Hello,

We rent out robots to packing firms by the month. They get knocked about, cleaned in a hurry and sent out again. We need a six-axis collaborative robot arm with a wrist camera and a picking tool, about 1,000 a year.

The arm must reach 900 mm and carry 4 kg at its flange, tool included. The three joints nearest the base should turn at 180°/s and the wrist joints at 225°/s. Base and tool roll need 270° each way, the elbow 155° and the others 180°. Other tools must fit its ISO 9409-1-50-4-M6 flange and draw 24 V, 1.5 A there.

The first job is lifting flat parts of up to 0.2 kg, the smallest 40 × 15 mm, from bins 140 mm deep. They lie tilted and at different heights, so each contact point must give by at least 15 mm. The arm must recognise parts by their print and measure how high they lie.

It works beside people, to ISO 10218-1 and ISO/TS 15066, in dusty halls with some splashing (IP54). If the power fails it must hold its load, and we must be able to free someone without drive power.

Our carts have four M10 threads on a 160 × 226 mm rectangle. The foot, with its plug, must stay within 230 × 300 mm. The cart's cabinet supplies 48 V DC, budgeted at 220 W in normal running. Two people lift the arm on, so keep it under 30 kg with foot and tool. Our depot must be able to change one joint without stripping the others.

This is a mid-priced machine: we'll pay for durability, not for show. I understand that you machine and assemble in house and use outside firms for welding, mouldings, forgings, pressings, printing, castings, composites, sheet work, springs, coatings, electronics and catalogue parts.

Regards,
Fleet purchasing

The designer's answer:

**1. Work out what the shoulder must carry**

The worst static case is the arm stretched level. With the tool pointing down, the flange centre is then 429 + 411.5 + 106 = 946.5 mm from the shoulder axis, which covers the 900 mm. Tilting the wrist outward carries a payload centred 100 mm past the flange to 840 + √(106² + 213²) = 1,078 mm. Estimated masses are 9.0 kg centred at 0.21 m, 1.6 kg at 0.6 m, 3.2 kg at 0.84 m and 2.5 kg at 0.95 m. They make 7.9 kg·m, and the payload adds 4.3. The shoulder needs 12.2 × 9.81 = 120 N·m.

The same sum gives about 54 N·m at the elbow and 12 N·m at the first wrist joint.

**2. Two joint sizes, three of each**

- Large modules at every joint would add about 2.4 kg at each of three wrist positions. That is 62 N·m more at the shoulder, or 182 N·m against the 157 that a large motor gives through its gear at peak current. The gear itself, listed at about 204 peak and 140 mean, would bear it only in passing.
- A small module at the elbow fails too: 54 N·m is its whole peak torque, with nothing left to accelerate the arm.

So J1 to J3 are large (barrel 120 mm across, gear rated 140 N·m) and J4 to J6 small (88 mm, 39 N·m rated, 54 peak). The depot stocks two kinds of module.

The forearm runs 130 mm to the side of the upper arm. About 27 mm remains between their seam bands, so the forearm can fold past. An in-line elbow would stop when the tubes met.

**3. Hollow gearing, with the drive in each joint**

A planetary gearbox with 3 arcminutes of backlash would let the flange move 0.8 mm at full reach. I use hollow strain wave sets, sizes 25 and 17, with crossed roller output bearings. A standard size 25 is rated for a mean of 108 N·m, which J2 would exceed beyond about 870 mm. I take the high-torque one, rated for about 140, though it costs more. The output is on the circular spline, so the ratio is 101.

- Large motor: 1.45 N·m × 101 = 146 N·m before gear losses.
- Small motor: 0.54 × 101 = 55 N·m before losses.
- Speed: 180°/s needs 3,030 rpm at the motor, and 225°/s needs 3,790.

J1's roller bearing also takes about 120 N·m of tilt, to be confirmed with its supplier.

Drives in the cart would send 18 phase wires and 30 encoder wires through J1's 16 mm tube. With a drive board in each joint, the trunk has seven power and data wires and four for the camera.

**4. Let the cables twist**

Slip rings would wear and disturb the camera's USB line. The wires instead lie loose in PTFE-lined tubes and are tied at both ends with the joint at mid travel. J6 is the hardest case: 270° over 150 mm is 1,800°/m, against about 2,450 for the CAN pair.

The depth sensor's 5 mm Ethernet cable is too stiff for that. It runs outside in strap-on holders, with an 850 mm loop at the wrist.

**5. Hold the arm when power fails**

A friction brake holds at any angle, but needs plates and a coil round a 25 mm shaft. I choose a spring-lifted pin that catches a three-spoke star; a small solenoid pushes it clear. The star slips on the shaft at 2.5 N·m, so J2 holds 2.5 × 101 = 252 N·m against 120. Small joints hold 61 N·m.

The price is a small drop before the catch: from rest, up to 120° / 101 = 1.2° at each joint. At J2 alone that is about 20 mm at full reach. That could trap a hand under the tool, and an emergency stop would end in the same drop, so in both cases the drives run on and lift each loaded joint, by about 1.2° at most and with limited force, until a spoke has passed the pin and the pin has risen behind it. Each drive knows where its spokes stand, because at every start it turns the star gently against the pin. At 5°/s the lift takes 1.2 / 5 = 0.24 s at most, and the safety relays cut the power 1 s after the stop. Ramping down from full speed must fit into the other 0.76 s, which has to be worked out; if it doesn't, the relays must wait longer. For a power failure the cabinet needs an energy store, whose size has to be worked out. The brakes have their own supply rail, so the arm can be eased by hand without drive power.

**6. Make every joint removable from outside**

Screws reached from inside would mean emptying a joint to remove it. At each seam, eight captive-washer screws stand in keyholes. Slacken them with an open spanner, draw one key, turn the module 11° and lift it off.

At 6 kN a screw, a large seam holds 8 × 6,000 × 0.15 × 0.0515 = 371 N·m by friction, above the brake's slip. The small seam holds about 120 N·m. A split acetal ring and a rubber band close each seam.

**7. Cast the structure**

Housings, base, elbow and both arm tubes are A356-T6. Milling hollow housings from solid would waste most of the block. Extruded arm tubes would need separate ends joined on and lined up. Gravity dies with sand cores suit 3,000 housings of each size a year. They ask for 2° of draft and 1 mm of stock on machined faces.

The upper arm is 92 mm across at its waist, with a 3.2 mm wall. Its weakest section is the neck at each end, 89 mm outside and 83 mm inside at a groove: 120,000 / 16,900 = 7 MPa. At the brake's 252 N·m, with a threefold notch stress, it is 45 MPa against about 60 in fatigue, so strength does not govern.

**8. Look beside the tool**

The flange's centre belongs to the tool, so the colour camera sits 75 mm to one side. Its face is 52 mm past the flange, with lamps on both sides of the lens. It reads print; a bought stereo sensor on the tool measures height.

**9. Pick with two small cups**

Fingers need room beside each part, which a full bin doesn't give. Two 10 mm suction cups, 22 mm apart, cover 32 × 10 mm and fit the smallest part. At 4 N each they hold 8 N, four times the part's weight.

Each cup slides 20 mm on its own spring. The depth sensor's underside is 182 mm above the cups, or 162 mm with them pushed home. A bought electric vacuum gripper avoids an air line to the cart.

**Making**

- Gravity die casting, then milling and paint: housings, base, elbow, arm tubes.
- Turning: output flanges, bearing shields, shafts, end module, tool flange, adapter, plungers. Shaft seats are ground.
- Laser cutting: brake stars and washers, encoder bridges, tube brackets, cross plate, windows. The sensor bracket is also bent.
- Moulding in PC-ABS, PC and PA6: caps, camera covers, light ring, cable bushes. These need draft and an open direction of pull.
- Bought: gears, bearings, motors, encoders, solenoids, seals, camera, gripper, sensor, connectors.

**Assembly and service**

1. Build the rotor with its shield and bearings, and slide it into the housing from the output end.
2. Fit flexspline, roller bearing and circular spline, then the wave generator, then the output flange with its cable tube.
3. From the cap side, fit brake, encoders and drive board.
4. Join the modules from the base outward, threading and tying each trunk.
5. Fit camera covers, light ring, tool flange, seam bands and caps.
6. Bolt on the 204 × 270 mm foot plate and the tool.

Every trunk has plugs at both ends, so one module comes off alone.

**Check against the brief**

| Target | Verdict |
|---|---|
| 900 mm reach | Met: 946.5 mm to the flange centre |
| 4 kg | To be tested for heat. At full reach J2's gear bears 120 N·m, against a mean rating of about 140. With 27% lost in the gear, the motor gives 120 / (101 × 0.73) = 1.63 N·m to lift and 120 × 0.73 / 101 = 0.87 to lower. Over equal times that is 1.31 root mean square, against 1.45 rated, before acceleration. The peak of 157 N·m leaves 37 for acceleration |
| 180 and 225°/s | To be tested under load. At these speeds the motors themselves generate about 44 V (large: 1.45 × 317 × √2 / (√3 × 8.5), with amps as rms). Whether the other 4 V suffice has to be worked out with the supplier; if not, the windings must change |
| Joint travel | Met inside each joint, but J2 can't use all of its 180°: the elbow meets the cart's top at about 100° from upright. With the camera turned towards J5, it would strike J4 part-way round J5's travel. The controller bars both kinds of pose; the buyer must be asked whether that will do. The sensor's outside cable bends tightly near the wrist's limits, so those poses aren't for every cycle until its loop is re-laid; J1's full turn needs about 600 mm of slack on the cart |
| Tool flange | Met: four M6 on a 50 mm circle |
| 24 V, 1.5 A | To be tested for heat |
| 0.2 kg parts, 40 × 15 mm | Met on airtight surfaces: 8 N of hold, 32 × 10 mm covered, if the cups land within (15 − 10) / 2 = 2.5 mm of the middle. Porous parts and aim to be tested |
| 140 mm bins, 15 mm give | Met with the tool upright: 162 mm and 20 mm. For tilted parts it can lean about 11° towards the sensor: 162 cos 11° − 95 sin 11° = 141 mm, and further the other way. Whether flat cups seal on steeper ones is to be tested; if not, they need bellows |
| Print and height | To be tested on the real parts |
| ISO 10218-1, ISO/TS 15066 | To be tested, including a hand caught in the 27 mm beside the folded forearm, the lift before the pins catch and the drop that a torn-out robot cable would still cause. Contact force is inferred from motor current, which is coarser than a torque sensor |
| IP54 | To be tested; the gripper's own rating must be confirmed |
| Hold on power failure | Missed until the energy store is in: without it the drives can't lift the joints onto their pins, and the brakes hold the load only after the drop. Whether the cups keep their vacuum without power is to be confirmed with the gripper's supplier. A catch at full speed loads the star's spokes to an estimated 1,160 MPa, to be tested |
| Freeing someone | To be tested. The cabinet can release the pins through the brake and logic rails alone, but a loaded link must first be lifted off its pin by hand, and then held: 120 / 0.95 = 126 N at full reach, plus gear friction. A total blackout needs a battery for both rails |
| Cart threads and foot | Met: 12 mm holes on 160 × 226 mm; 204 × 271 mm with the plug |
| 48 V, 220 W | Missed in part: the joints and tool run on 48 V, but the camera needs 5.25 V, the depth sensor a powered Ethernet port, and the drives fuses, a braking resistor and safety relays, all in the cabinet. Lifting at full reach and speed, J2 alone draws 120 × 3.14 / 0.73 = 516 W, so the picking cycle's mean has to be worked out, then tested. We must supply these parts, the energy store and the battery for freeing someone as one control box fed from the cabinet's 48 V; its room and price have to be worked out |
| Under 30 kg | Met by estimate: 22.2 + 1.7 + 2.3 = 26.2 kg |
| One joint changed alone | Met; a neighbour's cap comes off to reach the plugs |
| Mid price at 1,000 a year | Not costed |
| Durability | Not shown: gear life has to be worked out from the picking cycle, and the twisting wires, caps and seam bands tested against wear, knocks and cleaning agents |

I haven't yet put the control box with its energy store and battery into the model below. It holds up the arm's release.

design.py (build123d, millimetres) builds the pieces and their assembly, and ends with product, the parts list, where each made piece names the folder of its shop programs. Its other words: bodies: what moves as one, the first standing still; joins: how the copies of a body hold; joints: a tree, each at 0 in the pose drawn; holds_by: the pair that keeps a setting, or hand, or load; stops: copies that meet at the end of a range; couples: gears, screws, belts and cables; followers: pushed along until they touch; springs: their two ends; order: each copy with the way it comes from, and how far; show: about six seconds of the product at work; stands: false if it is held, hung or bolted down; mounted: what a wall, door or bench holds; yearly: how many are made in a year; spec: the ratings, loads, sizes and flows of such a product; drives: what moves each axis; tools: tool points with their payload; unit: two parts of one bought reducer or screw; harnesses: wires and cables with their ends, holds and runs, cut to length. Part 1 of 4:

FILE: design.py
"""Six-axis collaborative arm, 900 mm reach and 4 kg payload, with wrist camera and picking tool."""

from collections import defaultdict
from functools import cache
from math import acos, atan2, cos, degrees, hypot, radians, sin, sqrt, tan

from build123d import *


# ---------------------------------------------------------------- axes
SHOULDER_HEIGHT, UPPER_ARM, FOREARM, ELBOW_OFFSET, TOOL_FACE = 145, 429, 411.5, 130, 113
POSE = (123, 4, 81, 13, -90, 46)  # degrees from the arm straight up
TRAVEL = (270, 180, 155, 180, 180, 270)  # each way
RATIO = 101  # motor turns to one of the circular spline: 202 teeth against 200

# ---------------------------------------------------------------- shop sizes
PITCH = {2: 0.4, 3: 0.5, 4: 0.7, 5: 0.8, 6: 1, 8: 1.25, 10: 1.5}
CLEAR = {2: 2.4, 3: 3.4, 4: 4.5, 5: 5.5, 6: 6.6, 10: 11}
POINT = 140  # carbide drills
STOCK = 1  # on machined faces of castings
EDGE_BREAK = 0.4  # on cut edges that a hand meets
CAST_DRAFT, MOULD_DRAFT, SKIRT_DRAFT = 2, 1.4, 0.6
PLAY, SEAM_PLAY, TIGHT = 0.02, 0.05, 0.02  # on the radius of a pilot, a seam's spigot and a press fit

# ---------------------------------------------------------------- joint modules
# A module's origin is where its axis meets its port's; +Z runs to the cap, +X to the port.
# All screws inside the arm are adhesive-coated. Seam screws (10.9) are drawn to 6 and 1.6 N m, gear and flange screws (12.9) to 4.5 and 2 N m.
# The castings are heat-treated to T6. A seam screw's washer bears on them with under 150 MPa; friction holds 370 and 120 N m, and a key stands behind it.
SEAM_ANGLES = (35, 65, 115, 145, 215, 245, 295, 325)
KEYHOLE_TURN, SPIGOT, PILOT_DEPTH = 11, 2, 2.5
SEAM_KEY, SEAM_KEY_TAP, SEAM_KEY_ANGLE, SEAM_KEY_SUNK, SEAM_KEY_PLAY = 4, (2, 4), 180, 0.2, 0.1
GEAR_SCREWS, SPLINE_SCREWS, BRIM, SPLINE_RECESS, SPLINE_PILOT, SPLINE_PLAY = 12, 16, 3, 2, 2.5, 0.008
BEARING_W, SEAL_W, SHIELD_T, DECK_T, WAVE_H, BEARING_PLAY, SLEEVE_FOOT = 7, 4, 3.5, 4, 1.5, 0.015, 4.5
SHIELD_PLAY, SHIELD_SUNK, SHIELD_GLAND, CLIP_ROOM = 0.015, 0.1, (0.8, 1.3), 1.6
SHIELD_CORE_OVER = 0.1  # the next larger tap drill is long enough for the shield's seat
CAM_STEP, CAM_HUB_L, CAM_SCREWS, DOG_SCREW, DOG_D, DOG_L, TRACK_RELIEF = 0.5, 6, 4, (4, 6), 2.5, 1.2, 0.06
RIB_W, RIB_ANGLES, TIE_BAR, SIDE_POCKET = 3, (44, 67, 90, 113, 136), (-7, -3), (0.76, 0.125)
BOSS_R, POST_AF, POST_STUD, BOARD_POST, PCB = 4, 5, 6, 25, 1.6
CODE_T, CODE_GAP, CODE_HUB, CODE_SCREW, CODE_SCREW_ANGLES = 3, 0.6, 0.3, (2, 6), (135, 225)
BRIDGE_T, BRIDGE_RIM, TUBE_BEARING_W, HEAD_W, HEAD_TAB, HEAD_SCREW = 3.42, 3.5, 4, 7, 10, 7
STAR_T, STAR_SPOKES, STAR_TIP_W, STAR_ROOT_R, CLIP_T = 1.9, 3, 2.5, 6, 1.2
SLIP_STACK, SHIM_T, WASHER_PLAY, KEYWAY_W, KEYWAY_WALL = 2.5, 0.3, 0.1, 3.175, 0.85
PIN_D, PIN_SHANK, PIN_HEAD_D, PIN_HEAD_T, PIN_STEM_D, PIN_STEM = 5, 16, 9, 2.5, 3.8, 3.7
PIN_HOLE, PIN_PLAY, PIN_OVERTRAVEL, SPRING_D, SPRING_WIRE, SPRING_COILS = 25, 0.08, 0.5, 4.4, 0.3, 10
SOLENOID_D, SOLENOID_L, SOLENOID_NOSE, SOLENOID_SPAN, PLATE_T, PLATE_W, NUT_T = 11, 16, 6, 20, 3.04, 10, 3
PLUNGER_D, PLUNGER_L, PLUNGER_PLAY, PLUNGER_STROKE, ARMATURE_D, ARMATURE_Z = 2.4, 27, 0.05, 4, 5, (5, 11)
LEAD_NOTCH_D, LEAD_INSET = 12.7, 3.5
BUSH_D, BUSH_BORE, BUSH_FLANGE_D, BUSH_FINGER, BUSH_HOOK, TIE_UP = 15, 12.6, 18, 9, (3.6, 0.35), 5.5
BUSH_LUG_R, BUSH_TURN, TOOL_BUSH_TURN, LINER_T, LINER_TIGHT = 1, 135, 90, 0.3, 0.045
CAP_WALL, CAP_TOP, CAP_DISH, CAP_FLOOR, CAP_NOTCH, TRIM_T, CAP_SEAL_T = 2.8, 2.3, 0.7, 2, 7.5, 1.15, 0.5
GASKET_T, GASKET_GAP, GASKET_W, GASKET_INSET = 2, 1.35, 3.2, 0.3  # closed-cell foam, squeezed by a third
BAND_STRETCH, BAND_SQUEEZE, BAND_TIP, BAND_ROOT = 0.02, 0.3, 0.4, 1.2


class Module:
    """The named sizes of one size of joint, and the levels that follow from them.

    sockets: x, y and turn on the drive board, for power and data from the bore, the same from the port, motor, encoders and brake.
    camera_pair: x, y, z and turn of the plug pair in the camera's line, over the board.
    tails: free lengths from a tie to the plugs for power, data and camera; and of the three leads.
    """

    def __init__(s, **sizes):
        s.__dict__.update(sizes)
        s.mouth = s.out - s.flange_t - s.seam
        s.lip_z = -s.mouth - s.lip
        s.shoulder = s.spline_z + s.gear_l
        s.floor = s.shoulder + s.floor_t
        s.stator_z = s.shoulder + SHIELD_T + 1
        s.stack_z = s.stator_z + s.winding
        s.ceiling = s.stack_z + s.stack + s.winding + 1.5
        s.front_bearing = s.shoulder + 0.5 - BEARING_W
        s.motor_seal_z = s.front_bearing - CLIP_ROOM
        s.shield_seal_z = s.shoulder + (SHIELD_T + SHIELD_SUNK) / 2
        s.deck = s.ceiling + DECK_T
        s.star_z = s.ceiling + 11.4
        s.pin_seat = s.star_z - 1 - PIN_HEAD_T - PIN_OVERTRAVEL
        s.washer_z = s.star_z + STAR_T
        s.clip_z = s.washer_z + SLIP_STACK
        s.disc_fitted = SLIP_STACK - s.washer_t - SHIM_T
        s.shaft_top = s.clip_z + CLIP_T + CODE_T
        s.head_z = s.shaft_top + CODE_GAP
        s.pin_lift = s.head_z + PLATE_T - SOLENOID_NOSE - (s.pin_seat + PIN_OVERTRAVEL + PIN_HEAD_T + PIN_STEM)
        s.tube_bearing_z = s.head_z - CODE_HUB
        s.tube_top = s.tube_bearing_z + TUBE_BEARING_W + CODE_HUB + CODE_T
        s.board_z = s.deck + BOARD_POST
        s.cap_seat = s.board_z + PCB + s.cap_post
        s.seal_z = s.spline_z - 1 - SEAL_W
        s.spline_top = s.spline_z + s.spline_w
        s.cam_z = s.spline_z + 0.5
        s.cam_top = s.spline_top + CAM_HUB_L
        s.lead_z = s.ceiling - 1
        s.notch_floor = s.stack_z + s.stack - 0.5
        s.key_r = s.rim - SEAM_KEY_SUNK - s.key_l
        s.key_depth = SEAM_KEY / 2 + SEAM_KEY_PLAY
        s.ring_foot = s.seam_washer[1] + 0.3
        s.head_screw = (0, -s.code_r - HEAD_SCREW)
        s.motor_bearing = (2 * s.shaft_r, 2 * s.bearing_r, BEARING_W)
        s.head_bosses = [(0, way * (s.pin_r + 3)) for way in (1, -1)]
        s.plate_bosses = [(-s.pin_r - 1.5, way * SOLENOID_SPAN / 2) for way in (1, -1)]


LARGE = Module(
    name="Large", r=60, rim=58.5, out=77.5, port=68.5, top=79, flange_t=7, seam=7.5,
    cut=(33.5, 27), trim=(44.5, 21), cap_round=7, dish_r=44, post_r=50.5, front_posts=(45, -45), back_posts=(135, -135),
    wall=3.5, floor_t=11.5, lip=2, lip_r=56.5, ring_t=0.8, band_lip=57.5, band_proud=1.2, pilot=46, hub=44.5, window=(22, 38), cap_post=25,
    seam_r=51.5, seam_screw=(5, 20), seam_washer=(10, 1), key_l=11, keyhole=10.5, board_r=54.5,
    gear=25, gear_r=55, gear_l=37, spline_z=-66, spline_r=42.5, spline_w=10, flex_r=31.4, race_r=44, outer_w=20.5,
    gear_circle=51, gear_screw=(4, 30), spline_circle=38.5, spline_screw=(4, 25), spline_seat=-73.5, shield_r=47,
    stator_r=38, rotor_r=21, stack=24, winding=6, shaft_r=12.5, shaft_bore=20.5, bearing="6805", bearing_r=18.5, seal_r=16,
    shield_screw=(4, 8), shield_thread=5.7, shield_sink=9.05, bore_clip=(39, 1.5, 3.25), preload=160,  # the cam thrusts with 126 N at peak torque
    tube_d=19.05, tube_bore=16, tube_seat=18.5, tube_bearing=(18, 24), pin_r=43.5, code_r=21, port_notch=15, encoder_notch=-68,
    cam_hub_r=20, cam_circle=16, cam_screw=(3, 10), cam_sink=4,
    star_r=17.5, spoke_w=9, washer_t=0.91, disc=(34, 25.4, 0.9), disc_free=1.8, disc_newtons=910,  # greased (mu 0.1) it gives 2.65 N m; set to 2.5, or 250 at the joint
    rated=140, peak=157, speed=180, lead="AWG18 PTFE", amps=8.5,
    sockets=((-31, 17, -90), (14, 9, 90), (12, 27, -90), (33, 13, 0), (28.5, -4, 180), (4, -45, 0), (-42, -13, 0)),
    camera_pair=(24, 6, 69, 20), tails=dict(bore=(40, 29, 31), port=(95, 86, 87), tube=(98, 88, 90), motor=67, encoder=66, brake=20))
SMALL = Module(
    name="Small", r=44, rim=42.5, out=56, port=50, top=60, flange_t=4, seam=6,
    cut=(25.5, 26), trim=(33.5, 21), cap_round=5, dish_r=29.5, post_r=35.5, front_posts=(0,), back_posts=(110, -110),
    wall=3, floor_t=10, lip=1.8, lip_r=40.9, ring_t=0.5, band_lip=41.75, band_proud=0.9, pilot=33, hub=32, window=(17, 22), cap_post=15,
    seam_r=37.5, seam_screw=(3, 14), seam_washer=(7, 0.5), key_l=8, keyhole=7.5, board_r=39.4,
    gear=17, gear_r=40, gear_l=26.5, spline_z=-48.5, spline_r=30, spline_w=6.5, flex_r=21.6, race_r=31.5, outer_w=16.5,
    gear_circle=37, gear_screw=(3, 25), spline_circle=27, spline_screw=(3, 16), spline_seat=-53.5, shield_r=33.5,
    stator_r=25, rotor_r=16, stack=14, winding=4.5, shaft_r=10, shaft_bore=16.5, bearing="6804", bearing_r=16, seal_r=13,
    shield_screw=(3, 8), shield_thread=5.4, shield_sink=6.8, bore_clip=(33.7, 1.2, 2.4), preload=110,  # the cam thrusts with 64 N at peak torque
    tube_d=15.875, tube_bore=12.6, tube_seat=15, tube_bearing=(15, 21), pin_r=30, code_r=18, port_notch=26, encoder_notch=-60,
    cam_hub_r=15.5, cam_circle=12.5, cam_screw=(2, 8), cam_sink=2.5,
    star_r=14, spoke_w=6, washer_t=1.21, disc=(27, 20.4, 0.55), disc_free=1.25, disc_newtons=240,  # greased (mu 0.1) it gives 0.57 N m; set to 0.6, or 60 at the joint
    rated=39, peak=54, speed=225, lead="AWG22 PTFE", amps=4,
    sockets=((-23, 15, -90), (14, 4, 90), (5.5, 25.5, -90), (22, 4, 90), (21.5, -10, 0), (3, -32, 0), (-31, -11, 0)),
    camera_pair=(17, 14, 54, 20), tails=dict(bore=(34, 26, 26), port=(75, 75, 72), tube=(75, 78, 75), motor=56, encoder=48, brake=17))

# ---------------------------------------------------------------- base, tubes, elbow
BASE_R, BASE_FOOT, BASE_H = 88, 3, SHOULDER_HEIGHT - LARGE.out
POCKET_CIRCLE, POCKET_R, POCKET_FLOOR, BOLT_CIRCLE, BOLT_SEAT_D = 78, 17, 12, 74, 19.05
BASE_WALL, BASE_DECK, COVER_R, COVER_T, COVER_SINK, COVER_CIRCLE = 7, 19, 81.5, 1.52, 3.5, 59.5
SOCKET_PAD_Y, SOCKET_PAD_W, SOCKET_Z, BASE_DOWEL_X, BASE_BOSS, P_CLIP = 84, 34, 24, 80, (52, 0, 22), (-9, 0, 3.6)
EARTH_BOSS, EARTH_TAP, EARTH_RING_T = (-52, 0, 22), (4, 9), 0.8
PLATE, PLATE_HOLES = (204, 270, 15.88), (80, 113)
UPPER_WAIST = ((0, 46), (42, 47.6), (80, 51.5))  # from the middle, radius
FORE_WAIST = ((0, 35), (40, 35.9), (78, 38))
TUBE_WALL, NECK_WALL = 3.2, 4
BRACKET_Z, BRACKET_T, BRACKET_GROOVE = 8, 0.76, (1, 1.1)
ELBOW_FACE, ELBOW_PORT, ELBOW_FULL = ELBOW_OFFSET - LARGE.out, 66, 2.4
ELBOW_WALL, ELBOW_RINGS = 4, (18, 15)

# ---------------------------------------------------------------- end module and camera, in the frame of J6
LIGHT_TOP, LIGHT_BOTTOM, FLANGE_BACK = -95, -99, -106
ISO_BOSS_R, ISO_CIRCLE, ISO_RECESS_D, ISO_RECESS = 31.5, 25, 31.5, 6  # ISO 9409-1-50-4-M6
END_BORE_R, END_DECK, END_SCREW_R, END_POST, END_POST_R, LIGHT_R, TOOL_BOARD_R = 31, -66, 35.8, 6, 25, 40.4, 29.5
END_POSTS, LIGHT_SEAT, FLANGE_PILOT, FLANGE_RIM = (0, 120, 240), LIGHT_R - 0.25, 38.9, 1
LAND_ANGLES, LAND_W, LIGHT_SLOT_DEPTH = (45, 135, 225, 315), 9, 3.3
RING_BOARD_R, RING_BOARD_LIFT, RING_SCREW_R, RING_TAP, RING_LED_R, RING_SPOTS, RING_LED_PITCH = 30.5, 0.5, 18, (3, 5), 28.5, 12, 6.5
LIGHT_SEAL, LIGHT_GLAND, LIGHT_PLAY, NECK_SEAL, NECK_GLAND = (80, 1), (41.4, 0.8), 0.1, (9, 1.5), (12.6, 1.2)  # O-rings, squeezed by a fifth
SOCKET_LEVEL, SOCKET_ANGLES, BUTTON_LEVEL, BUTTON_ANGLE, SPARE_PORT_ANGLE = -72, (90, 159, 201), -78, 62, 270
CAMERA_X, CAMERA_DEEP, CAMERA_WIDE, CAMERA_TOP, CAMERA_SEAM, CAMERA_FACE = 75, 30, 33, -49, -99, -165
CAMERA_FULL, CAMERA_TAPER, CAMERA_DOME, CAMERA_BEZEL, STRIP_W, KEY_D, KEY_BEZEL_D = 2.8, 3.5, 34, (8, 0.4), 19, 9, 11
CAMERA_WALL, NECK_X, NECK_W, NECK_T, NECK_TOP, SHELF_Z, SHELF_T = 2, 39.5, 30, 14.5, -64, -94, 4
LAMP_POSTS = [(CAMERA_X + x, y) for x in (-17.5, 17.5) for y in (-11, 11)]
CAMERA_SCREWS = [(CAMERA_X - 9, -9), (CAMERA_X - 9, 9), (CAMERA_X + 9, 0)]
HOOD_SCREWS, HOOD_BOSS_D = [(CAMERA_X - 16.5, 0), (CAMERA_X + 16.5, 0)], 6
NECK_SCREWS, NECK_SILL, TAPE_W = [(-9, -69), (9, -69), (-9, -84)], (44.5, 50), 9
NECK_WAY, NECK_WAY_D = (6.5, -81), 9
LAMP_POST, LAMP_Y, LAMP_LED_PITCH, LAMP_WINDOW, LAMP_REBATE, LAMP_BOARD = 65, 19, 6.5, (26, 13, 4), 0.8, (44, 46, 10)
WINDOW_R, WINDOW_T, WINDOW_LEDGE, WINDOW_PLAY, LENS_COLLAR_R, LENS_COLLAR_H = 9.4, 1.5, 1.5, 0.2, 11.2, 6
CAMERA_BODY, LENS_D, LENS_FRONT = (26, 28, 30), 18, -159

# ---------------------------------------------------------------- picking tool and its cable, in the frame of J6
TOOL_TURN, ADAPTER_R, ADAPTER_END, GRIPPER_R, GRIPPER_END = 19, 36, -141, 38, -252
ADAPTER_STUB, ADAPTER_BORE, ADAPTER_SEAT, GRIPPER_DOWEL_R = (18.5, 12), 22, -124, 28
DIMPLE_D, DIMPLE_Z, DIMPLE_ANGLES, DIMPLE_DRAW, DIMPLE_PILOT, GRIPPER_SCREW = 6, -147, (120, 240), 0.2, (2, 4), (6, 20)
DRUM_R, DRUM_SEAM, OUTLET_Z, OUTLET_NUT, OUTLET_L, OUTLET_TAIL, OUTLET_DROOP = 40, 0.6, -166, 14, 34, 9, 20
GRIPPER_ROWS = ((-152, 40, 40), (-168, 40.5, 44.5), (-186, 41.5, 51), (-204, 42, 55.5), (-220, 41.5, 55), (-235, 40.5, 49), (-247, 40, 40))  # level, reach to +Y and to -Y
STEM_SOCKET, STEM_DIMPLE_Z, VACUUM_PORT, EXHAUST = 20, -240, (29, -10), (14, 2, -222, 5)
STEM_D, CROSS_TOP, CROSS_PLATE, PLUNGER_Y = 11.112, -376, (14, 37, 6.35), 11
TENON_W, TENON_DEPTH, TENON_RELIEF = 8, 2, 0.5
GUIDE_TOP, GUIDE_STEP, GUIDE_END, GUIDE_SEAT_D, GUIDE_D, GUIDE_NOSE_D = -367, -418, -425, 8.5, 9.525, 8
ROD_D, STROKE, TIP_D, TIP_END, CUP_D, CUP_L, STOP_AF, STOP_L, FITTING_D, FITTING_L = 6, 20, 12, -458, 10, 7, 7, 18, 9.5, 13
ROD_PLAY, ROD_IN, ROD_BORE, BARB_BORE, GUIDE_ROOF, NIPPLE, BARB = 0.025, 12, 3.2, 2.4, 4, (4, 2), (5, 1.5)
AIR_TUBE_D, AIR_TUBE_BORE, AIR_TUBE_SEAT, AIR_TUBE_IN, AIR_TUBE_THREAD, FITTING_STUD, HOSE_D = 4, 1.5, 9, 7, 8, 5, 3
BUFFER_D, BUFFER_WIRE, BUFFER_COILS, BUFFER_FREE = 5.5, 0.5, 26, 50  # 1.6 N at rest and 5.5 N pushed home; a plunger weighs 0.3 N
SENSOR, SENSOR_TOP, SENSOR_LID, STRAP_W = (44, 100, 38), -245, 4, 5
PLATE_TOP, SENSOR_PLATE_W, SENSOR_PLATE_T, SENSOR_BEND, SENSOR_SPARE_Z = -115, 44, 4.76, 7.2, -121
# the sensor's cable is tied low and aslant, so that the folded wrist can't pinch it against the forearm
SENSOR_TIE_AT, SENSOR_TIE_LEAN, SENSOR_TIE_PITCH = (-5, -195), 75, 16
SENSOR_PLATE_SCREWS = [(y, z) for y in (-9, 9) for z in (-148, -172)]
SENSOR_X = -GRIPPER_R - 13 - SENSOR[0] / 2
SENSOR_SCREWS = [(SENSOR_X, y) for y in (-35, 35)]
HOLDER_H, HOLDER_EYE, FOREARM_HOLDER, CLIP_H, CLIP_W, SENSOR_CABLE_D = 82, 68, 168, 34, 20, 5
SADDLE, SADDLE_T, SADDLE_TOES, SADDLE_ARCH, SADDLE_LIP = (38, 26, 9), 3, (12.5, 16.5), 24, 1.5
HOLDER_NECK_D, HOLDER_NECK_TOP, HOLDER_RIB_D, HOLDER_RIBS, HOLDER_WINDOW = 21, 25, 24, (13, 18, 23), (8, 13)
HOLDER_FLANGE_D, HOLDER_FLANGE_Z, HOLDER_POST = 38, 30, ((13.5, 32.5), (12.5, 48), (8, 61))  # the post as radius and level
HOLDER_HEAD, HOLDER_SLIT, HOLDER_SCREW_Z, HOLDER_KNOB = (19, 14, 23), 2, 75, (11, 4)
WRIST_SPOT, ELBOW_SPOT, FORE_ANGLE = (100, -2), (160, -20), -88  # angle round the joint, and level along it
WRIST_SWIVEL, ELBOW_SWIVEL = 55, 33  # the wrist clamp points outward, so that the cable's loop stands outside the camera's sweep round J5
STRAP_T, STRAP_BITE, JOINT_STRAP_W = 1.2, 0.1, 3
# angles round the joint, and the levels there of its two straps
ELBOW_STRAPS = ((0, 35, 65, 100, 125, 147, 173, 200, 235, 270, 300, 330), (66, 61, 46, 19, 3, -5, -5, -2, 8, 28, 49, 62),
                (-65, -61, -49, -39, -36, -35, -35, -35, -36, -41, -51, -62))
WRIST_STRAPS = ((0, 35, 65, 85, 100, 115, 140, 180, 230, 270, 300, 330), (50, 44, 30, 13, 12.5, 13, 14, 19, 26, 31, 38, 46),
                (-48, -43, -30, -17, -16.5, -17, -22, -30, -36, -38, -41, -46))


# ================================================================ sketches and tools that pieces share
def polar(r, angle, z=0):
    return (r * cos(radians(angle)), r * sin(radians(angle)), z)


def around(r, count, first=0, z=0):
    return [polar(r, first + k * 360 / count, z) for k in range(count)]


def lean(height, angle=CAST_DRAFT):
    return height * tan(radians(angle))


def eased(corners):
    """An outline's points; a third number on a corner is its chamfer."""
    points = []
    for before, corner, after in zip(corners[-1:] + corners[:-1], corners, corners[1:] + corners[:1]):
        here = Vector(corner[:2])
        cuts = [here + (Vector(p[:2]) - here).normalized() * corner[2] for p in (before, after)] if len(corner) > 2 else [here]
        points += [(p.X, p.Y) for p in cuts]
    return points


def section(corners, plane=Plane.XZ):
    with BuildSketch(plane) as sketch:
        with BuildLine():
            Polyline(eased(corners), close=True)
        make_face()
    return sketch.sketch


def band(r0, r1, z0, z1):
    return [(r0, z0), (r1, z0), (r1, z1), (r0, z1)]


def turned(corners):
    with BuildPart() as part:
        revolve(section(corners), Axis.Z)
    return part.part


def tip(d):
    return d / 2 / tan(radians(POINT / 2))


def drilled(d, depth):
    return turned([(0, 0), (d / 2, 0), (d / 2, -depth), (0, -depth - tip(d))])


def reamed(d, depth, drilled_to):
    return turned([(0, 0), (d / 2, 0), (d / 2, -depth), (d / 2 - 0.1, -depth), (d / 2 - 0.1, -drilled_to), (0, -drilled_to)])


def core_depth(d, depth):
    return depth + 1.6 * PITCH[d]


@cache
def tapped(d, depth, over=0):
    """A blind tapped hole, from the origin downward."""
    core, end = d - PITCH[d] + over, core_depth(d, depth)
    return turned([(0, 0), (d / 2, 0), (d / 2, -depth), (core / 2, -depth), (core / 2, -end), (0, -end - tip(core))])


def seam_tap(s):
    d, length = s.seam_screw
    return d, length - s.flange_t + 2 * PITCH[d]


def gear_tap(s):
    d, length = s.gear_screw
    return d, length - s.outer_w - BRIM + 2 * PITCH[d]


POST_TAP, DOWEL_HOLE, DOWEL_SLOT, TOOL_DOWEL_L, BASE_DOWEL_L = (3, POST_STUD + 1), (6, 7, 8), (7, 6.02, 7), 12, 22
FLIP = Rot(X=180)


def dowel_slot():
    """For a dowel that only clocks a piece: long along X, toward what centres the piece."""
    length, width, depth = DOWEL_SLOT
    with BuildPart() as part:
        with BuildSketch():
            SlotOverall(length, width)
        extrude(amount=-depth)
    return part.part


def port_plane(x):
    return Plane((x, 0, 0), x_dir=(0, 0, 1), z_dir=(1, 0, 0))


def slant(level, lift=0):
    """The plane through a height on the axis that rises toward the port."""
    z, angle = level
    return Plane(Pos(Z=z) * Rot(Y=-angle)).offset(lift)


def key_slot(s):
    """Half of a seam's key lies in each of its two faces. The slot is open at the rim."""
    with BuildSketch() as sketch:
        SlotCenterPoint(polar(s.rim, SEAM_KEY_ANGLE), polar(s.key_r + SEAM_KEY / 2, SEAM_KEY_ANGLE), SEAM_KEY + 2 * PLAY)
    return sketch.sketch


@cache
def seam_seat(s):
    """What is machined into the face that takes a keyhole flange: pilot, eight threads, key slot."""
    with BuildPart() as part:
        revolve(section([(0, 0), (s.pilot + 0.4, 0), (s.pilot, -0.4), (s.pilot, -PILOT_DEPTH), (0, -PILOT_DEPTH)]), Axis.Z)
        with Locations([polar(s.seam_r, a) for a in SEAM_ANGLES]):
            add(tapped(*seam_tap(s)))
        extrude(key_slot(s), -s.key_depth)
    return part.part


def keyholes(s):
    """Eight keyholes that drop over the screws' heads and washers and turn home."""
    with BuildSketch() as sketch:
        for a in SEAM_ANGLES:
            SlotArc(Edge.make_circle(s.seam_r, start_angle=a, end_angle=a + KEYHOLE_TURN), CLEAR[s.seam_screw[0]])
        with Locations([polar(s.seam_r, a + KEYHOLE_TURN) for a in SEAM_ANGLES]):
            Circle(s.keyhole / 2)
    return sketch.sketch


def loop(points):
    return Wire([Edge.make_spline(points, periodic=True, parameters=list(range(len(points) + 1)))])


def full(angle, n):
    """A point of the unit superellipse: n = 2 is a circle, more is fuller."""
    c, s = cos(radians(angle)), sin(radians(angle))
    k = (abs(c) ** n + abs(s) ** n) ** (-1 / n)
    return c * k, s * k


# ================================================================ joint housing, cap and seam
def barrel_r(s, z):
    return s.r - (s.r - s.rim) * (z / s.mouth) ** 2


@cache
def housing_skin(s):
    """The crowned barrel and the port that flows out of it, longer than the housing at all three ends."""
    end = s.top + 10
    crown = Edge.make_bezier((-barrel_r(s, end), 0, -end), (barrel_r(s, end) - 2 * s.r, 0, 0), (-barrel_r(s, end), 0, end))
    barrel = Face.revolve(crown, 360, Axis.Z)
    rings = [[] for _ in range(5)]
    for a in (radians(k) for k in range(0, 360, 6)):
        z = -(s.mouth - 0.5) * cos(a)
        r = barrel_r(s, z)
        y = r * sin(radians(84)) * sin(a) * (1 + 0.22 * cos(a) ** 2)
        foot, outward = Vector(sqrt(r * r - y * y), y, z), Vector(0, sin(a), -cos(a))
        normal = Vector(foot.X / r, y / r, 2 * (s.r - s.rim) * z / s.mouth**2)
        way = Vector(-1, 0, 0) + outward * lean(1, 1.2 + 6 * cos(a) ** 2)
        start = Vector(s.port, 0, 0) + outward * s.rim - way * 2
        knee = start + way * min((foot - start).dot(normal) / way.dot(normal), 0.9 * (start.X - foot.X))
        for k, ring in enumerate(rings):
            f = k / 4
            ring.append(start * (1 - f) ** 2 + knee * 2 * f * (1 - f) + foot * f * f)
    blend = Shell.make_loft([loop(ring) for ring in rings]).face()
    mouth, saddle = blend.edges().filter_by(lambda e: e.is_closed).sort_by(SortBy.LENGTH)
    ends = [Face(Wire([e])) for e in (mouth, *barrel.edges()) if e.is_closed]
    return Solid(Shell([barrel.make_holes([Wire([saddle])]), blend, *ends]))


@cache
def housing_room(s):
    """The open room under the cap."""
    with BuildPart() as part:
        with BuildSketch(Plane.XZ) as half:
            with BuildLine():
                wall = ThreePointArc([(barrel_r(s, z) - s.wall, z) for z in (s.floor, s.top / 2, s.top)])
                Polyline(wall @ 1, (0, s.top), (0, s.floor), wall @ 0)
            make_face()
            fillet(half.vertices().group_by(Axis.Y)[0].sort_by(Axis.X)[-1], 2)
        revolve(axis=Axis.Z)
    return part.part


@cache
def housing_frame(s):
    """The motor's sleeve and deck, with the bosses for brake, encoder and board."""
    sleeve, foot, boss, boss_top = s.stator_r + s.wall, s.floor - 1, s.bearing_r + 4, s.star_z - 1
    with BuildPart() as part:
        revolve(section([(0, foot), (sleeve + SLEEVE_FOOT, foot), (sleeve, foot + SLEEVE_FOOT), (sleeve, s.deck), (boss, s.deck, 1), (boss, boss_top, 1), (0, boss_top)]), Axis.Z)
        lugs = [(polar(s.post_r, a)[:2], BOSS_R, s.deck) for a in s.back_posts] + [((-s.pin_r, 0), PIN_D, s.pin_seat)]
        for (x, y), r, top in lugs + [(spot, BOSS_R, s.head_z) for spot in s.head_bosses + s.plate_bosses]:
            with BuildSketch(Plane.XY.offset(foot)):
                SlotCenterPoint((0.8 * x, 0.8 * y), (x, y), 2 * r)
            extrude(amount=s.deck - foot)
            if top > s.deck:
                with Locations((x, y, s.deck)):
                    Cylinder(r, top - s.deck, align=(Align.CENTER, Align.CENTER, Align.MIN))
        with BuildSketch(Plane.XY.offset(s.board_z)):
            for a in s.front_posts:
                SlotCenterPoint(polar(s.r, a), polar(s.post_r, a), 2 * BOSS_R)
            Circle(s.r - 2, mode=Mode.INTERSECT)
        extrude(amount=-11)
    return part.part


def housing_bore(s, stock=0):
    """Gear pilot, shield seat, stator seat and rear bearing seat, from the output end."""
    steps = [(s.gear_r, s.shoulder), (s.shield_r, s.shoulder + SHIELD_T), (s.stator_r, s.stack_z + s.stack), (s.stator_r - 1, s.ceiling),
             (s.bearing_r + BEARING_PLAY, s.ceiling + BEARING_W + WAVE_H), (s.bearing_r - 2.5, s.ceiling + 13)]
    corners, z = [(0, s.lip_z - 3)], s.lip_z - 3
    for r, top in steps:
        corners += [(r - stock, z), (r - stock, top - stock)]
        z = top - stock
    return corners + [(0, z)]


def lead_ins(s):
    """The mouths of the four close bores, as radius, level and chamfer."""
    return [(s.gear_r, s.lip_z, 0.4), (s.shield_r, s.shoulder, 0.6), (s.stator_r, s.shoulder + SHIELD_T, 0.6), (s.bearing_r + BEARING_PLAY, s.ceiling, 0.6)]


def lead_notch(s, z=0):
    """Where deck and sleeve are notched: the stator's leads rise through it, and their nose clocks the stator."""
    return polar(s.stator_r - 1, -s.port_notch, z)


@cache
def port_recess(s):
    """The ribbed hollow of the port, its cable window, and the slots round the tongue that the harness is tied to."""
    deep, r, wide = s.port / 2, s.pilot - STOCK, s.window[0] / 2
    side, pocket = (f * s.rim for f in SIDE_POCKET)  # clear of the keyholes' eyes
    with BuildPart() as part:
        add(port_plane(s.port) * turned([(0, 3), (r + lean(3), 3), (r - lean(deep), -deep), (0, -deep)]))
        for way in (1, -1):
            add(port_plane(s.port) * Pos(Y=way * side) * turned([(0, 3), (pocket, 3), (pocket - lean(deep), -deep), (0, -deep)]))
        Cylinder(s.r - 0.3, 2 * s.top, mode=Mode.SUBTRACT)
        for a, half in [(0, wide + RIB_W)] + [(a, RIB_W / 2) for a in RIB_ANGLES]:
            root = half + lean(deep)
            rib = section([(-half, -3), (half, -3), (root, -3 - deep), (-root, -3 - deep)], Plane.YZ)
            extrude(port_plane(s.port) * Rot(Z=a) * rib, s.rim, both=True, mode=Mode.SUBTRACT)
        with BuildSketch(port_plane(s.port)):
            for z0, z1, half in ((TIE_BAR[1], s.window[1], wide), (TIE_BAR[0] - 4.5, TIE_BAR[0], wide - 3)):
                with Locations(((z0 + z1) / 2, 0)):
                    RectangleRounded(z1 - z0, 2 * half, 2)
        extrude(amount=s.r - s.wall - 2.5 - s.port, taper=CAST_DRAFT)
        with BuildSketch(port_plane(s.port)):
            with Locations([(TIE_BAR[0] + 1.5, way * (wide - 1.5) / 2) for way in (1, -1)]):
                Rectangle(7, wide - 5.5)
        extrude(amount=s.r - 0.3 - s.port, taper=CAST_DRAFT)
    return part.part


def housing_casting(s, stock):
    with BuildPart() as part:
        add(housing_skin(s))
        split(bisect_by=slant(s.cut, stock), keep=Keep.BOTTOM)
        split(bisect_by=Plane.XY.offset(s.lip_z - stock))
        split(bisect_by=port_plane(s.port + stock), keep=Keep.BOTTOM)
        add(housing_room(s), mode=Mode.SUBTRACT)
        add(housing_frame(s))
        revolve(section(housing_bore(s, stock)), Axis.Z, mode=Mode.SUBTRACT)
        add(port_recess(s), mode=Mode.SUBTRACT)
    return part.part


def deck_holes(s):
    """The mouths of the M3 holes under the cap."""
    return ([polar(s.post_r, a, s.board_z) for a in s.front_posts] + [(*spot, s.head_z) for spot in s.head_bosses + s.plate_bosses]
            + [polar(s.post_r, a, s.deck) for a in s.back_posts])


def gear_holes(s, z=0):
    return around(s.gear_circle, GEAR_SCREWS, 15, z)


def shield_holes(s, z=0):
    return around(s.stator_r + 1.7 + s.shield_screw[0] / 2, 4, 45, z)


def spline_holes(s, z=0):
    return around(s.spline_circle, SPLINE_SCREWS, 180 / SPLINE_SCREWS, z)


def housing(s):
    with BuildPart() as part:
        add(housing_casting(s, 0))
        revolve(section(band(s.lip_r, s.r + 2, s.lip_z - 1, -s.mouth)), Axis.Z, mode=Mode.SUBTRACT)
        chamfers = [turned([(r - 1, z), (r + size, z), (r - 1, z + size + 1)]) for r, z, size in lead_ins(s)]
        threads = [Pos(p) * FLIP * tapped(*gear_tap(s)) for p in gear_holes(s, s.shoulder)] + [Pos(p) * tapped(*POST_TAP) for p in deck_holes(s)]
        threads += [Pos(p) * FLIP * tapped(s.shield_screw[0], s.shield_thread, SHIELD_CORE_OVER) for p in shield_holes(s, s.shoulder + SHIELD_T)]
        pin_guide = Pos(-s.pin_r, 0, s.pin_seat) * reamed(PIN_D, PIN_SHANK + 1, PIN_HOLE)
        notch = Pos(lead_notch(s)) * turned(band(0, LEAD_NOTCH_D / 2, s.notch_floor, s.star_z))
        add([port_plane(s.port) * seam_seat(s), pin_guide, notch, *chamfers, *threads], mode=Mode.SUBTRACT)
    return part.part


def cap_r(s, z):
    return s.r + 0.2 - lean(z, MOULD_DRAFT)


def cap_sleeve(s, inner, outer):
    """A thin cone between two depths under the cap's side."""
    return [(cap_r(s, 0) - inner, 0), (cap_r(s, 0) - outer, 0), (cap_r(s, s.top) - outer, s.top), (cap_r(s, s.top) - inner, s.top)]


def trim_seat(s, play):
    """The cap's skirt under the trim: it narrows downward, and is set back so that the trim's upper edge is even."""
    z, angle = s.trim
    r = cap_r(s, z) - TRIM_T - play
    back = lean(lean(r, angle), MOULD_DRAFT + SKIRT_DRAFT)
    return Pos(X=-back) * turned([(0, -1), (r - lean(z + 1, SKIRT_DRAFT), -1), (r + lean(s.top - z, SKIRT_DRAFT), s.top), (0, s.top)])


def cap_half(s, side, top):
    z = s.top - top
    with BuildSketch(Plane.XZ) as half:
        Polygon((0, 0), (cap_r(s, 0) - side, 0), (cap_r(s, z) - side, z), (s.dish_r, z), (s.dish_r - 2, z - CAP_DISH), (0, z - CAP_DISH), align=None)
        fillet(half.vertices().group_by(Axis.Y)[-1].sort_by(Axis.X)[-1], s.cap_round - top)
    return half.sketch


def cap_notches(s, width, z):
    with BuildSketch(Plane.XY.offset(z)) as sketch:
        for a in s.front_posts + s.back_posts:
            SlotCenterPoint(polar(s.r, a), polar(s.post_r, a), width)
    return sketch.sketch


def cap(s):
    with BuildPart() as room:
        revolve(cap_half(s, CAP_WALL, CAP_TOP), Axis.Z)
        extrude(cap_notches(s, CAP_NOTCH + 3.4, s.cap_seat), 10, taper=-MOULD_DRAFT, mode=Mode.SUBTRACT)
    with BuildPart() as rebate:
        revolve(section(band(0, s.r + 1, 0, s.top - 1)), Axis.Z)
        add(trim_seat(s, 0.04), mode=Mode.SUBTRACT)
        split(bisect_by=slant(s.trim), keep=Keep.BOTTOM)
    with BuildPart() as part:
        revolve(cap_half(s, 0, 0), Axis.Z)
        split(bisect_by=slant(s.cut, GASKET_GAP))
        add([room.part, rebate.part], mode=Mode.SUBTRACT)
        extrude(cap_notches(s, CAP_NOTCH, s.cap_seat + CAP_FLOOR), 10, taper=-MOULD_DRAFT, mode=Mode.SUBTRACT)
        with Locations([polar(s.post_r, a, s.cap_seat) for a in s.front_posts + s.back_posts]):
            Hole(CLEAR[3] / 2, 3)
    return part.part


def trim(s):
    with BuildPart() as part:
        revolve(section(cap_sleeve(s, 4, 0)), Axis.Z)
        add(trim_seat(s, 0), mode=Mode.SUBTRACT)
        split(bisect_by=slant(s.trim), keep=Keep.BOTTOM)
        split(bisect_by=slant(s.cut, GASKET_GAP))
    return part.part


def gasket_oval(s):
    """Centre and half axes of the housing's slanted rim, in its own plane."""
    z, angle = s.cut
    front, back = (barrel_r(s, z + way * lean(s.r, angle)) / cos(radians(angle)) for way in (1, -1))
    return (front - back) / 2, (front + back) / 2 - GASKET_INSET, barrel_r(s, z) - GASKET_INSET


def gasket(s):
    x, a, b = gasket_oval(s)
    with BuildPart() as part:
        with BuildSketch():
            with Locations((x, 0)):
                Ellipse(a, b)
                Ellipse(a - GASKET_W, b - GASKET_W, mode=Mode.SUBTRACT)
        extrude(amount=GASKET_T)
    return part.part


def dust_ring(s):
    """A split strip that sits on the lip and covers the seam's screw heads."""
    with BuildPart() as part:
        revolve(section(band(s.lip_r - TIGHT, s.lip_r - TIGHT + s.ring_t, s.ring_foot, s.seam)), Axis.Z, 359)
    return part.part


def band_seat(s):
    return s.lip_r - TIGHT + s.ring_t


def band_bore(s):
    return band_seat(s) * (1 - BAND_STRETCH)


def fitted_band(s):
    """The band's section on the dust ring, which it closes; its greased lip presses on the flange between the keyholes and the rim."""
    side, root = s.rim + s.band_proud, s.band_lip - 0.1
    return [(band_seat(s), s.ring_foot), (root, s.ring_foot), (s.band_lip, -BAND_SQUEEZE), (s.band_lip + BAND_TIP, -BAND_SQUEEZE), (root + BAND_ROOT, s.ring_foot),
            (side, s.ring_foot), (side, s.seam), (band_seat(s), s.seam)]


def seam_band(s):
    """Drawn as moulded: the fitted section, let back from its stretch at constant volume."""
    return turned([(sqrt(r**2 - band_seat(s) ** 2 + band_bore(s) ** 2), z) for r, z in fitted_band(s)])


# ================================================================ base, tubes, elbow
def plate_outline():
    with BuildSketch() as sketch:
        RectangleRounded(*PLATE[:2], 8)
        with GridLocations(2 * PLATE_HOLES[0], 2 * PLATE_HOLES[1], 2, 2):
            Circle(6, mode=Mode.SUBTRACT)
    return sketch.sketch


def make_mounting_plate():
    with BuildPart() as part:
        extrude(plate_outline(), PLATE[2])
        chamfer(part.edges().group_by(Axis.Z)[-1], EDGE_BREAK)
        with Locations(around(BOLT_CIRCLE, 4, 45)):
            Hole(5)
        with Locations(around(BASE_DOWEL_X, 2)):
            Hole(DOWEL_HOLE[0] / 2)
    return part.part


def base_r(z):
    return BASE_R + (LARGE.rim - BASE_R) * (z - BASE_FOOT) / (BASE_H - BASE_FOOT)


@cache
def base_room():
    """The hollow under the bolt ring: a well, and four bays between the bolt pockets."""
    roof, side = BASE_H - BASE_DECK, BASE_WALL * 1.1
    with BuildPart() as part:
        revolve(section([(0, -2), (base_r(8) - side + lean(10), -2), (base_r(8) - side, 8), (base_r(roof) - side, roof, 2), (0, roof)]), Axis.Z)
        with Locations(around(POCKET_CIRCLE, 4, 45, -2)):
            Cone(POCKET_R + BASE_WALL, POCKET_R + BASE_WALL + lean(BASE_H), BASE_H, align=(Align.CENTER, Align.CENTER, Align.MIN), mode=Mode.SUBTRACT)
        with BuildSketch(Plane.XY.offset(-2)):
            for way in (1, -1):
                SlotCenterPoint((way * BASE_R, 0), (way * BASE_DOWEL_X, 0), 18)
        extrude(amount=BASE_H, taper=-CAST_DRAFT, mode=Mode.SUBTRACT)
        with BuildSketch(Plane.XY.offset(BASE_BOSS[2])):  # for the harness's clip and the earth screw
            SlotCenterPoint((BASE_R, 0), BASE_BOSS[:2], 2 * BOSS_R)
            SlotCenterPoint((-BASE_R, 0), EARTH_BOSS[:2], 2 * BOSS_R)
        extrude(amount=BASE_H, taper=-CAST_DRAFT, mode=Mode.SUBTRACT)
    return part.part


def base_casting(stock):
    neck = LARGE.pilot - STOCK
    with BuildPart() as part:
        revolve(section([(0, -stock), (BASE_R + lean(BASE_FOOT + stock), -stock), (BASE_R, BASE_FOOT), (base_r(BASE_H + stock), BASE_H + stock), (0, BASE_H + stock)]), Axis.Z)
        with Locations(around(POCKET_CIRCLE, 4, 45, POCKET_FLOOR)):
            add(turned([(0, 0), (POCKET_R, 0, 1.5), (POCKET_R + lean(BASE_H), BASE_H), (0, BASE_H)]), mode=Mode.SUBTRACT)
        with BuildSketch(Plane.XZ.offset(-SOCKET_PAD_Y - 3)) as pad:  # for the socket
            Trapezoid(SOCKET_PAD_W + 4, SOCKET_Z + SOCKET_PAD_W / 2, 90 - CAST_DRAFT, align=(Align.CENTER, Align.MIN))
            fillet(pad.vertices().group_by(Axis.Y)[-1], 14)
        lump = extrude(amount=24, mode=Mode.PRIVATE)
        add(lump.split(Plane((0, SOCKET_PAD_Y + 1.4 * STOCK, SOCKET_Z), z_dir=(0, 1, lean(1))), Keep.BOTTOM))
        add(base_room(), mode=Mode.SUBTRACT)
        revolve(section([(0, 30), (neck - lean(BASE_H - 30), 30), (neck + lean(2), BASE_H + 2), (0, BASE_H + 2)]), Axis.Z, mode=Mode.SUBTRACT)
    return part.part


def cover_outline(play=0):
    with BuildSketch() as sketch:
        Circle(COVER_R + play)
        with Locations(around(POCKET_CIRCLE, 4, 45)):
            Circle(13 - play, mode=Mode.SUBTRACT)
        with Locations(around(BASE_DOWEL_X, 2)):
            Circle(5 - play, mode=Mode.SUBTRACT)
        fillet([v for v in sketch.vertices() if Vector(v).length > COVER_R - 0.1], 3.8 + play)
    return sketch.sketch


def make_base_cover():
    with BuildPart() as part:
        extrude(cover_outline(), COVER_T)
        with Locations(around(COVER_CIRCLE, 4, 45)):
            Hole(CLEAR[3] / 2)
    return part.part


def make_base():
    with BuildPart() as part:
        add(base_casting(0))
        add(Pos(Z=BASE_H) * seam_seat(LARGE), mode=Mode.SUBTRACT)
        with Locations(around(BOLT_CIRCLE, 4, 45, POCKET_FLOOR)):
            CounterBoreHole(CLEAR[10] / 2, BOLT_SEAT_D / 2, STOCK, POCKET_FLOOR)
        extrude(cover_outline(0.3), COVER_SINK, mode=Mode.SUBTRACT)
        with Locations(around(COVER_CIRCLE, 4, 45, COVER_SINK) + [BASE_BOSS]):
            add(FLIP * tapped(*POST_TAP), mode=Mode.SUBTRACT)
        add(Pos(EARTH_BOSS) * FLIP * tapped(*EARTH_TAP), mode=Mode.SUBTRACT)
        add(Pos(X=BASE_DOWEL_X) * FLIP * reamed(*DOWEL_HOLE), mode=Mode.SUBTRACT)
        add(Pos(X=-BASE_DOWEL_X) * FLIP * dowel_slot(), mode=Mode.SUBTRACT)
        with Locations(Plane((0, SOCKET_PAD_Y + 3, SOCKET_Z), z_dir=(0, 1, 0))):
            CounterBoreHole(10, 14, 3, 28)  # M20 x 1.5
    return part.part


def arm_end(s, stock=0):
    """Half section of a tube's end, from the bore round to the band's shoulder; z = 0 is the seam's face."""
    neck, lip = s.hub - NECK_WALL, s.flange_t + s.seam - s.lip
    if stock:
        return [(neck - stock, -SPIGOT - stock), (s.rim + stock, -SPIGOT - stock), (s.rim + stock, lip), (s.rim - 0.2, lip + s.lip)]
    return [(neck, -SPIGOT, 0.5), (s.pilot - SEAM_PLAY, -SPIGOT, 0.4), (s.pilot - SEAM_PLAY, 0), (s.rim, 0, EDGE_BREAK), (s.rim, s.flange_t, EDGE_BREAK), (s.hub, s.flange_t),
            (s.hub, lip), (s.lip_r, lip), (s.lip_r, lip + s.lip), (s.rim - 0.2, lip + s.lip)]


def arm_half(s, length, waist, stock=0, solid=False):
    """Half section of a waisted tube along Z."""
    start, neck = s.flange_t + s.seam, s.hub - NECK_WALL - stock
    rows = [(r, length / 2 - d) for d, r in waist[:0:-1]] + [(r, length / 2 + d) for d, r in waist]
    flare = (s.rim - 2 - TUBE_WALL, start + 14)
    end = eased([flare, (neck, start + 2 - stock * 12 / (flare[0] - neck - stock))] + arm_end(s, stock))
    end = [(0, end[2][1])] + end[3:] if solid else end
    far = [(r, length - z) for r, z in end]
    with BuildSketch(Plane.XZ) as half:
        with BuildLine():
            Polyline(end)
            Spline(end[-1], *rows, far[-1])
            Polyline(far)
            if solid:
                Line(end[0], far[0])
            else:
                Spline(end[0], *[(r - TUBE_WALL, z) for r, z in rows], far[0])
        make_face()
    return half.sketch


def arm_tube(s, length, waist, turn):
    neck, (deep, wide) = s.hub - NECK_WALL, BRACKET_GROOVE
    with BuildPart() as part:
        revolve(arm_half(s, length, waist), Axis.Z)
        for end in (Pos(), Pos(Z=length) * FLIP * Rot(Z=turn)):
            extrude(end * keyholes(s), s.flange_t, mode=Mode.SUBTRACT)
            extrude(end * key_slot(s), s.key_depth, mode=Mode.SUBTRACT)
            add(end * turned(band(0, neck + deep, BRACKET_Z, BRACKET_Z + wide)), mode=Mode.SUBTRACT)
    return part.part


UPPER_TUBE = (LARGE, UPPER_ARM - 2 * LARGE.port, UPPER_WAIST, 0)
FORE_TUBE = (SMALL, FOREARM - ELBOW_PORT - SMALL.port, FORE_WAIST, 180)


def make_upper_arm():
    return arm_tube(*UPPER_TUBE)


def make_forearm():
    return arm_tube(*FORE_TUBE)

@cache
def elbow_skin(wall=0):
    """A bend that narrows from J3's output to the forearm, through sections that fan round its inner corner."""
    rings = []
    for a in range(0, 91, 9):
        c, s = cos(radians(a)), sin(radians(a))
        u, v = full(a, ELBOW_FULL)
        inner = Vector(ELBOW_PORT - (ELBOW_PORT - LARGE.rim) * c, 0, ELBOW_FACE - (ELBOW_FACE - SMALL.rim) * s)
        outer = Vector(ELBOW_PORT - (ELBOW_PORT + LARGE.rim) * u, 0, ELBOW_FACE - (ELBOW_FACE + SMALL.rim) * v)
        across = (outer - inner).normalized() * ((outer - inner).length / 2 - wall)
        side = Vector(0, SMALL.rim + (LARGE.rim - SMALL.rim) * c * c - wall, 0)
        rings.append(loop([(inner + outer) / 2 + side * p + across * q for p, q in (full(t, 2 + 0.6 * (c * s) ** 2) for t in range(30, 390, 15))]))
    return Solid.make_loft(rings)


def elbow_room(reach=1):
    with BuildPart() as part:
        add(elbow_skin(ELBOW_WALL))
        with Locations((ELBOW_PORT - ELBOW_RINGS[1], 0, ELBOW_FACE - ELBOW_RINGS[0])):
            Box(150, 150, 150, align=(Align.MAX, Align.CENTER, Align.MAX), mode=Mode.INTERSECT)
        for s, face, ring in zip((LARGE, SMALL), (Plane.XY.offset(ELBOW_FACE), port_plane(ELBOW_PORT)), ELBOW_RINGS):
            add(face * turned(band(0, s.pilot - STOCK, -ring - 1, reach)))
    return part.part


def make_elbow():
    with BuildPart() as part:
        add(elbow_skin())
        add(elbow_room(), mode=Mode.SUBTRACT)
        add(Pos(Z=ELBOW_FACE) * seam_seat(LARGE), mode=Mode.SUBTRACT)
        add(port_plane(ELBOW_PORT) * seam_seat(SMALL), mode=Mode.SUBTRACT)
    return part.part


# ================================================================ end module and camera
def radial(angle, r=SMALL.rim, z=SOCKET_LEVEL):
    return Rot(Z=angle) * Pos(Z=z) * port_plane(r).location


END_SECTION = [(BUSH_D / 2, END_DECK), (END_BORE_R, END_DECK), (END_BORE_R, LIGHT_BOTTOM, 0.4), (FLANGE_PILOT - PLAY, LIGHT_BOTTOM, 0.3),
               (FLANGE_PILOT - PLAY, LIGHT_BOTTOM + FLANGE_RIM + 0.2), (LIGHT_SEAT, LIGHT_BOTTOM + FLANGE_RIM + 0.2, 0.4), (LIGHT_SEAT, LIGHT_TOP),
               (SMALL.rim, LIGHT_TOP), (SMALL.rim, -SMALL.out, 0.3), (SMALL.pilot, -SMALL.out, 0.4), (SMALL.pilot, -SMALL.out - PILOT_DEPTH),
               (BUSH_D / 2, -SMALL.out - PILOT_DEPTH, 0.5)]
END_PORTS = [radial(a) for a in (*SOCKET_ANGLES, SPARE_PORT_ANGLE)] + [radial(BUTTON_ANGLE, z=BUTTON_LEVEL)]  # their threads are sealed with compound
END_TAP, NECK_TAP = (4, 10.5), (3, 6)


def make_end_module():
    with BuildPart() as part:
        revolve(section(END_SECTION), Axis.Z)
        add(Pos(Z=-SMALL.out) * seam_seat(SMALL), mode=Mode.SUBTRACT)
        with Locations([polar(END_POST_R, a, END_DECK) for a in END_POSTS]):
            Hole(1.5, 8)
        with Locations(around(END_SCREW_R, 4, 45, LIGHT_BOTTOM)):
            add(FLIP * tapped(*END_TAP), mode=Mode.SUBTRACT)
        with BuildSketch(Plane.XY.offset(LIGHT_BOTTOM)):  # the light passes between four lands, which seat the flange round its screws
            Circle(SMALL.rim)
            for a in LAND_ANGLES:
                Rectangle(SMALL.rim + 1, LAND_W, a, (Align.MIN, Align.CENTER), Mode.SUBTRACT)
        extrude(amount=LIGHT_SLOT_DEPTH, mode=Mode.SUBTRACT)
        with Locations((NECK_X, 0, (NECK_TOP + SHELF_Z) / 2)):
            Box(10, 40, NECK_TOP - SHELF_Z + 0.4, align=(Align.MIN, Align.CENTER, Align.CENTER), mode=Mode.SUBTRACT)
        with Locations([(0, y, z) for y, z in NECK_SCREWS]):
            add(port_plane(NECK_X) * tapped(*NECK_TAP), mode=Mode.SUBTRACT)
        with Locations(Pos(0, *NECK_WAY) * port_plane(NECK_X).location):
            CounterBoreHole(NECK_WAY_D / 2, NECK_GLAND[0] / 2, NECK_GLAND[1], 14)
        with Locations(END_PORTS):
            Hole(4, 14)  # M8 x 1
    return part.part


def make_light_ring():
    """A plain diffuser that the LEDs shine on from within. It floats between two O-rings, so that the flange seats on metal."""
    (r, deep), foot, top = LIGHT_GLAND, LIGHT_BOTTOM + LIGHT_PLAY, LIGHT_TOP - LIGHT_PLAY
    return turned([(LIGHT_R + 0.05, LIGHT_BOTTOM + deep), (r, LIGHT_BOTTOM + deep), (r, foot), (SMALL.rim, foot), (SMALL.rim - 0.1, top), (r, top),
                   (r, LIGHT_TOP - deep), (LIGHT_R, LIGHT_TOP - deep)])


# the rim on the flange's inner face is its pilot, and the unbroken wall of the lower O-ring's gland
TOOL_FLANGE_SECTION = [(0, ISO_RECESS - TOOL_FACE), (ISO_RECESS_D / 2, ISO_RECESS - TOOL_FACE), (ISO_RECESS_D / 2, -TOOL_FACE, 0.5), (ISO_BOSS_R, -TOOL_FACE, 0.5),
                       (ISO_BOSS_R, FLANGE_BACK), (SMALL.rim, FLANGE_BACK, 2), (SMALL.rim, LIGHT_BOTTOM), (LIGHT_SEAT, LIGHT_BOTTOM), (LIGHT_SEAT, LIGHT_BOTTOM + FLANGE_RIM),
                       (FLANGE_PILOT, LIGHT_BOTTOM + FLANGE_RIM), (FLANGE_PILOT, LIGHT_BOTTOM), (0, LIGHT_BOTTOM)]
ISO_TAP, FLANGE_SINK = (6, 10.5), 4.2
RING_BOARD_HOLES = around(RING_SCREW_R, 3, 60)


def make_tool_flange():
    with BuildPart() as part:
        revolve(section(TOOL_FLANGE_SECTION), Axis.Z)
        with Locations(around(ISO_CIRCLE, 4, 45, -TOOL_FACE)):
            add(FLIP * tapped(*ISO_TAP), mode=Mode.SUBTRACT)
        with Locations((ISO_CIRCLE, 0, -TOOL_FACE)):
            add(FLIP * reamed(*DOWEL_HOLE), mode=Mode.SUBTRACT)
        with Locations([Pos(p) * FLIP for p in around(END_SCREW_R, 4, 45, FLANGE_BACK)]):
            CounterBoreHole(CLEAR[4] / 2, 3.75, FLANGE_SINK, 10)
        with Locations([(x, y, LIGHT_BOTTOM) for x, y, _ in RING_BOARD_HOLES]):  # for the light ring's board
            add(tapped(*RING_TAP), mode=Mode.SUBTRACT)
    return part.part


def camera_oval(z, inset=0, f=1):
    return loop([(CAMERA_X + (CAMERA_DEEP - inset) * f * u, (CAMERA_WIDE - inset) * f * v, z) for u, v in (full(t, CAMERA_FULL) for t in range(0, 360, 10))])


@cache
def hood_skin(wall=0):
    """The camera's domed upper half, or what lies so deep under it."""
    waist = CAMERA_TOP - CAMERA_DOME
    rows = [(CAMERA_SEAM - wall, 1), ((CAMERA_SEAM + waist) / 2, 1)]
    rows += [(waist + (CAMERA_DOME - wall) * v, u) for u, v in (full(t, 2.3) for t in range(0, 85, 12))]
    return Solid.make_loft([camera_oval(z, wall + lean(z - CAMERA_SEAM, MOULD_DRAFT), f) for z, f in rows])


HOOD_KEYS = [Pos(CAMERA_X, -y, z) * Rot(X=tilt) for y, z, tilt in ((33, -87, 90), (32, -75.5, 80), (20.5, -55, 35))]


@cache
def hood_outside():
    with BuildPart() as strip:
        with BuildSketch(Plane.XZ):
            SlotCenterPoint((CAMERA_X, CAMERA_TOP), (CAMERA_X, CAMERA_SEAM + 2 + STRIP_W / 2), STRIP_W)
        extrude(amount=40, both=True)
        add(hood_skin(0.5), mode=Mode.SUBTRACT)
    with BuildPart() as part:
        add(hood_skin())
        add(strip.part, mode=Mode.SUBTRACT)
    return part.part


@cache
def hood_room():
    """The inside, less two bosses for the screws."""
    with BuildPart() as room:
        add(hood_skin(CAMERA_WALL))
        with Locations([(x, y, SHELF_Z + SHELF_T) for x, y in HOOD_SCREWS]):
            Cone(HOOD_BOSS_D / 2, HOOD_BOSS_D / 2 + lean(45, 0.6), 45, align=(Align.CENTER, Align.CENTER, Align.MIN), mode=Mode.SUBTRACT)
            Cone(1.15, 1.04, 11, align=(Align.CENTER, Align.CENTER, Align.MIN))
    return room.part


def make_camera_hood():
    with BuildPart() as part:
        add(hood_outside())
        add(hood_room(), mode=Mode.SUBTRACT)
        add(hood_notch(), mode=Mode.SUBTRACT)
        with Locations(HOOD_KEYS):
            Hole(KEY_D / 2, 6)
    return part.part


def hood_notch():
    """The hood slides down over the foam tape on the bracket's neck."""
    top = NECK_TOP + GASKET_GAP
    half, foot = (NECK_W / 2 + GASKET_GAP + way * lean(top - CAMERA_SEAM, 0.55) / 2 for way in (-1, 1))
    with BuildPart() as part:
        extrude(section([(-foot, CAMERA_SEAM - 1), (foot, CAMERA_SEAM - 1), (half, top), (-half, top)], Plane.YZ.offset(NECK_X)), NECK_T + 0.3, dir=(1, 0, 0))
    return part.part


@cache
def shell_skin(wall=0, step=0):
    """The camera's tapering lower half."""
    rows = [(CAMERA_SEAM - GASKET_GAP + wall, 0), ((CAMERA_SEAM + CAMERA_FACE) / 2, 0.36 * CAMERA_TAPER), (CAMERA_FACE + wall, CAMERA_TAPER)]
    return Solid.make_loft([camera_oval(z, inset + wall + step) for z, inset in rows])
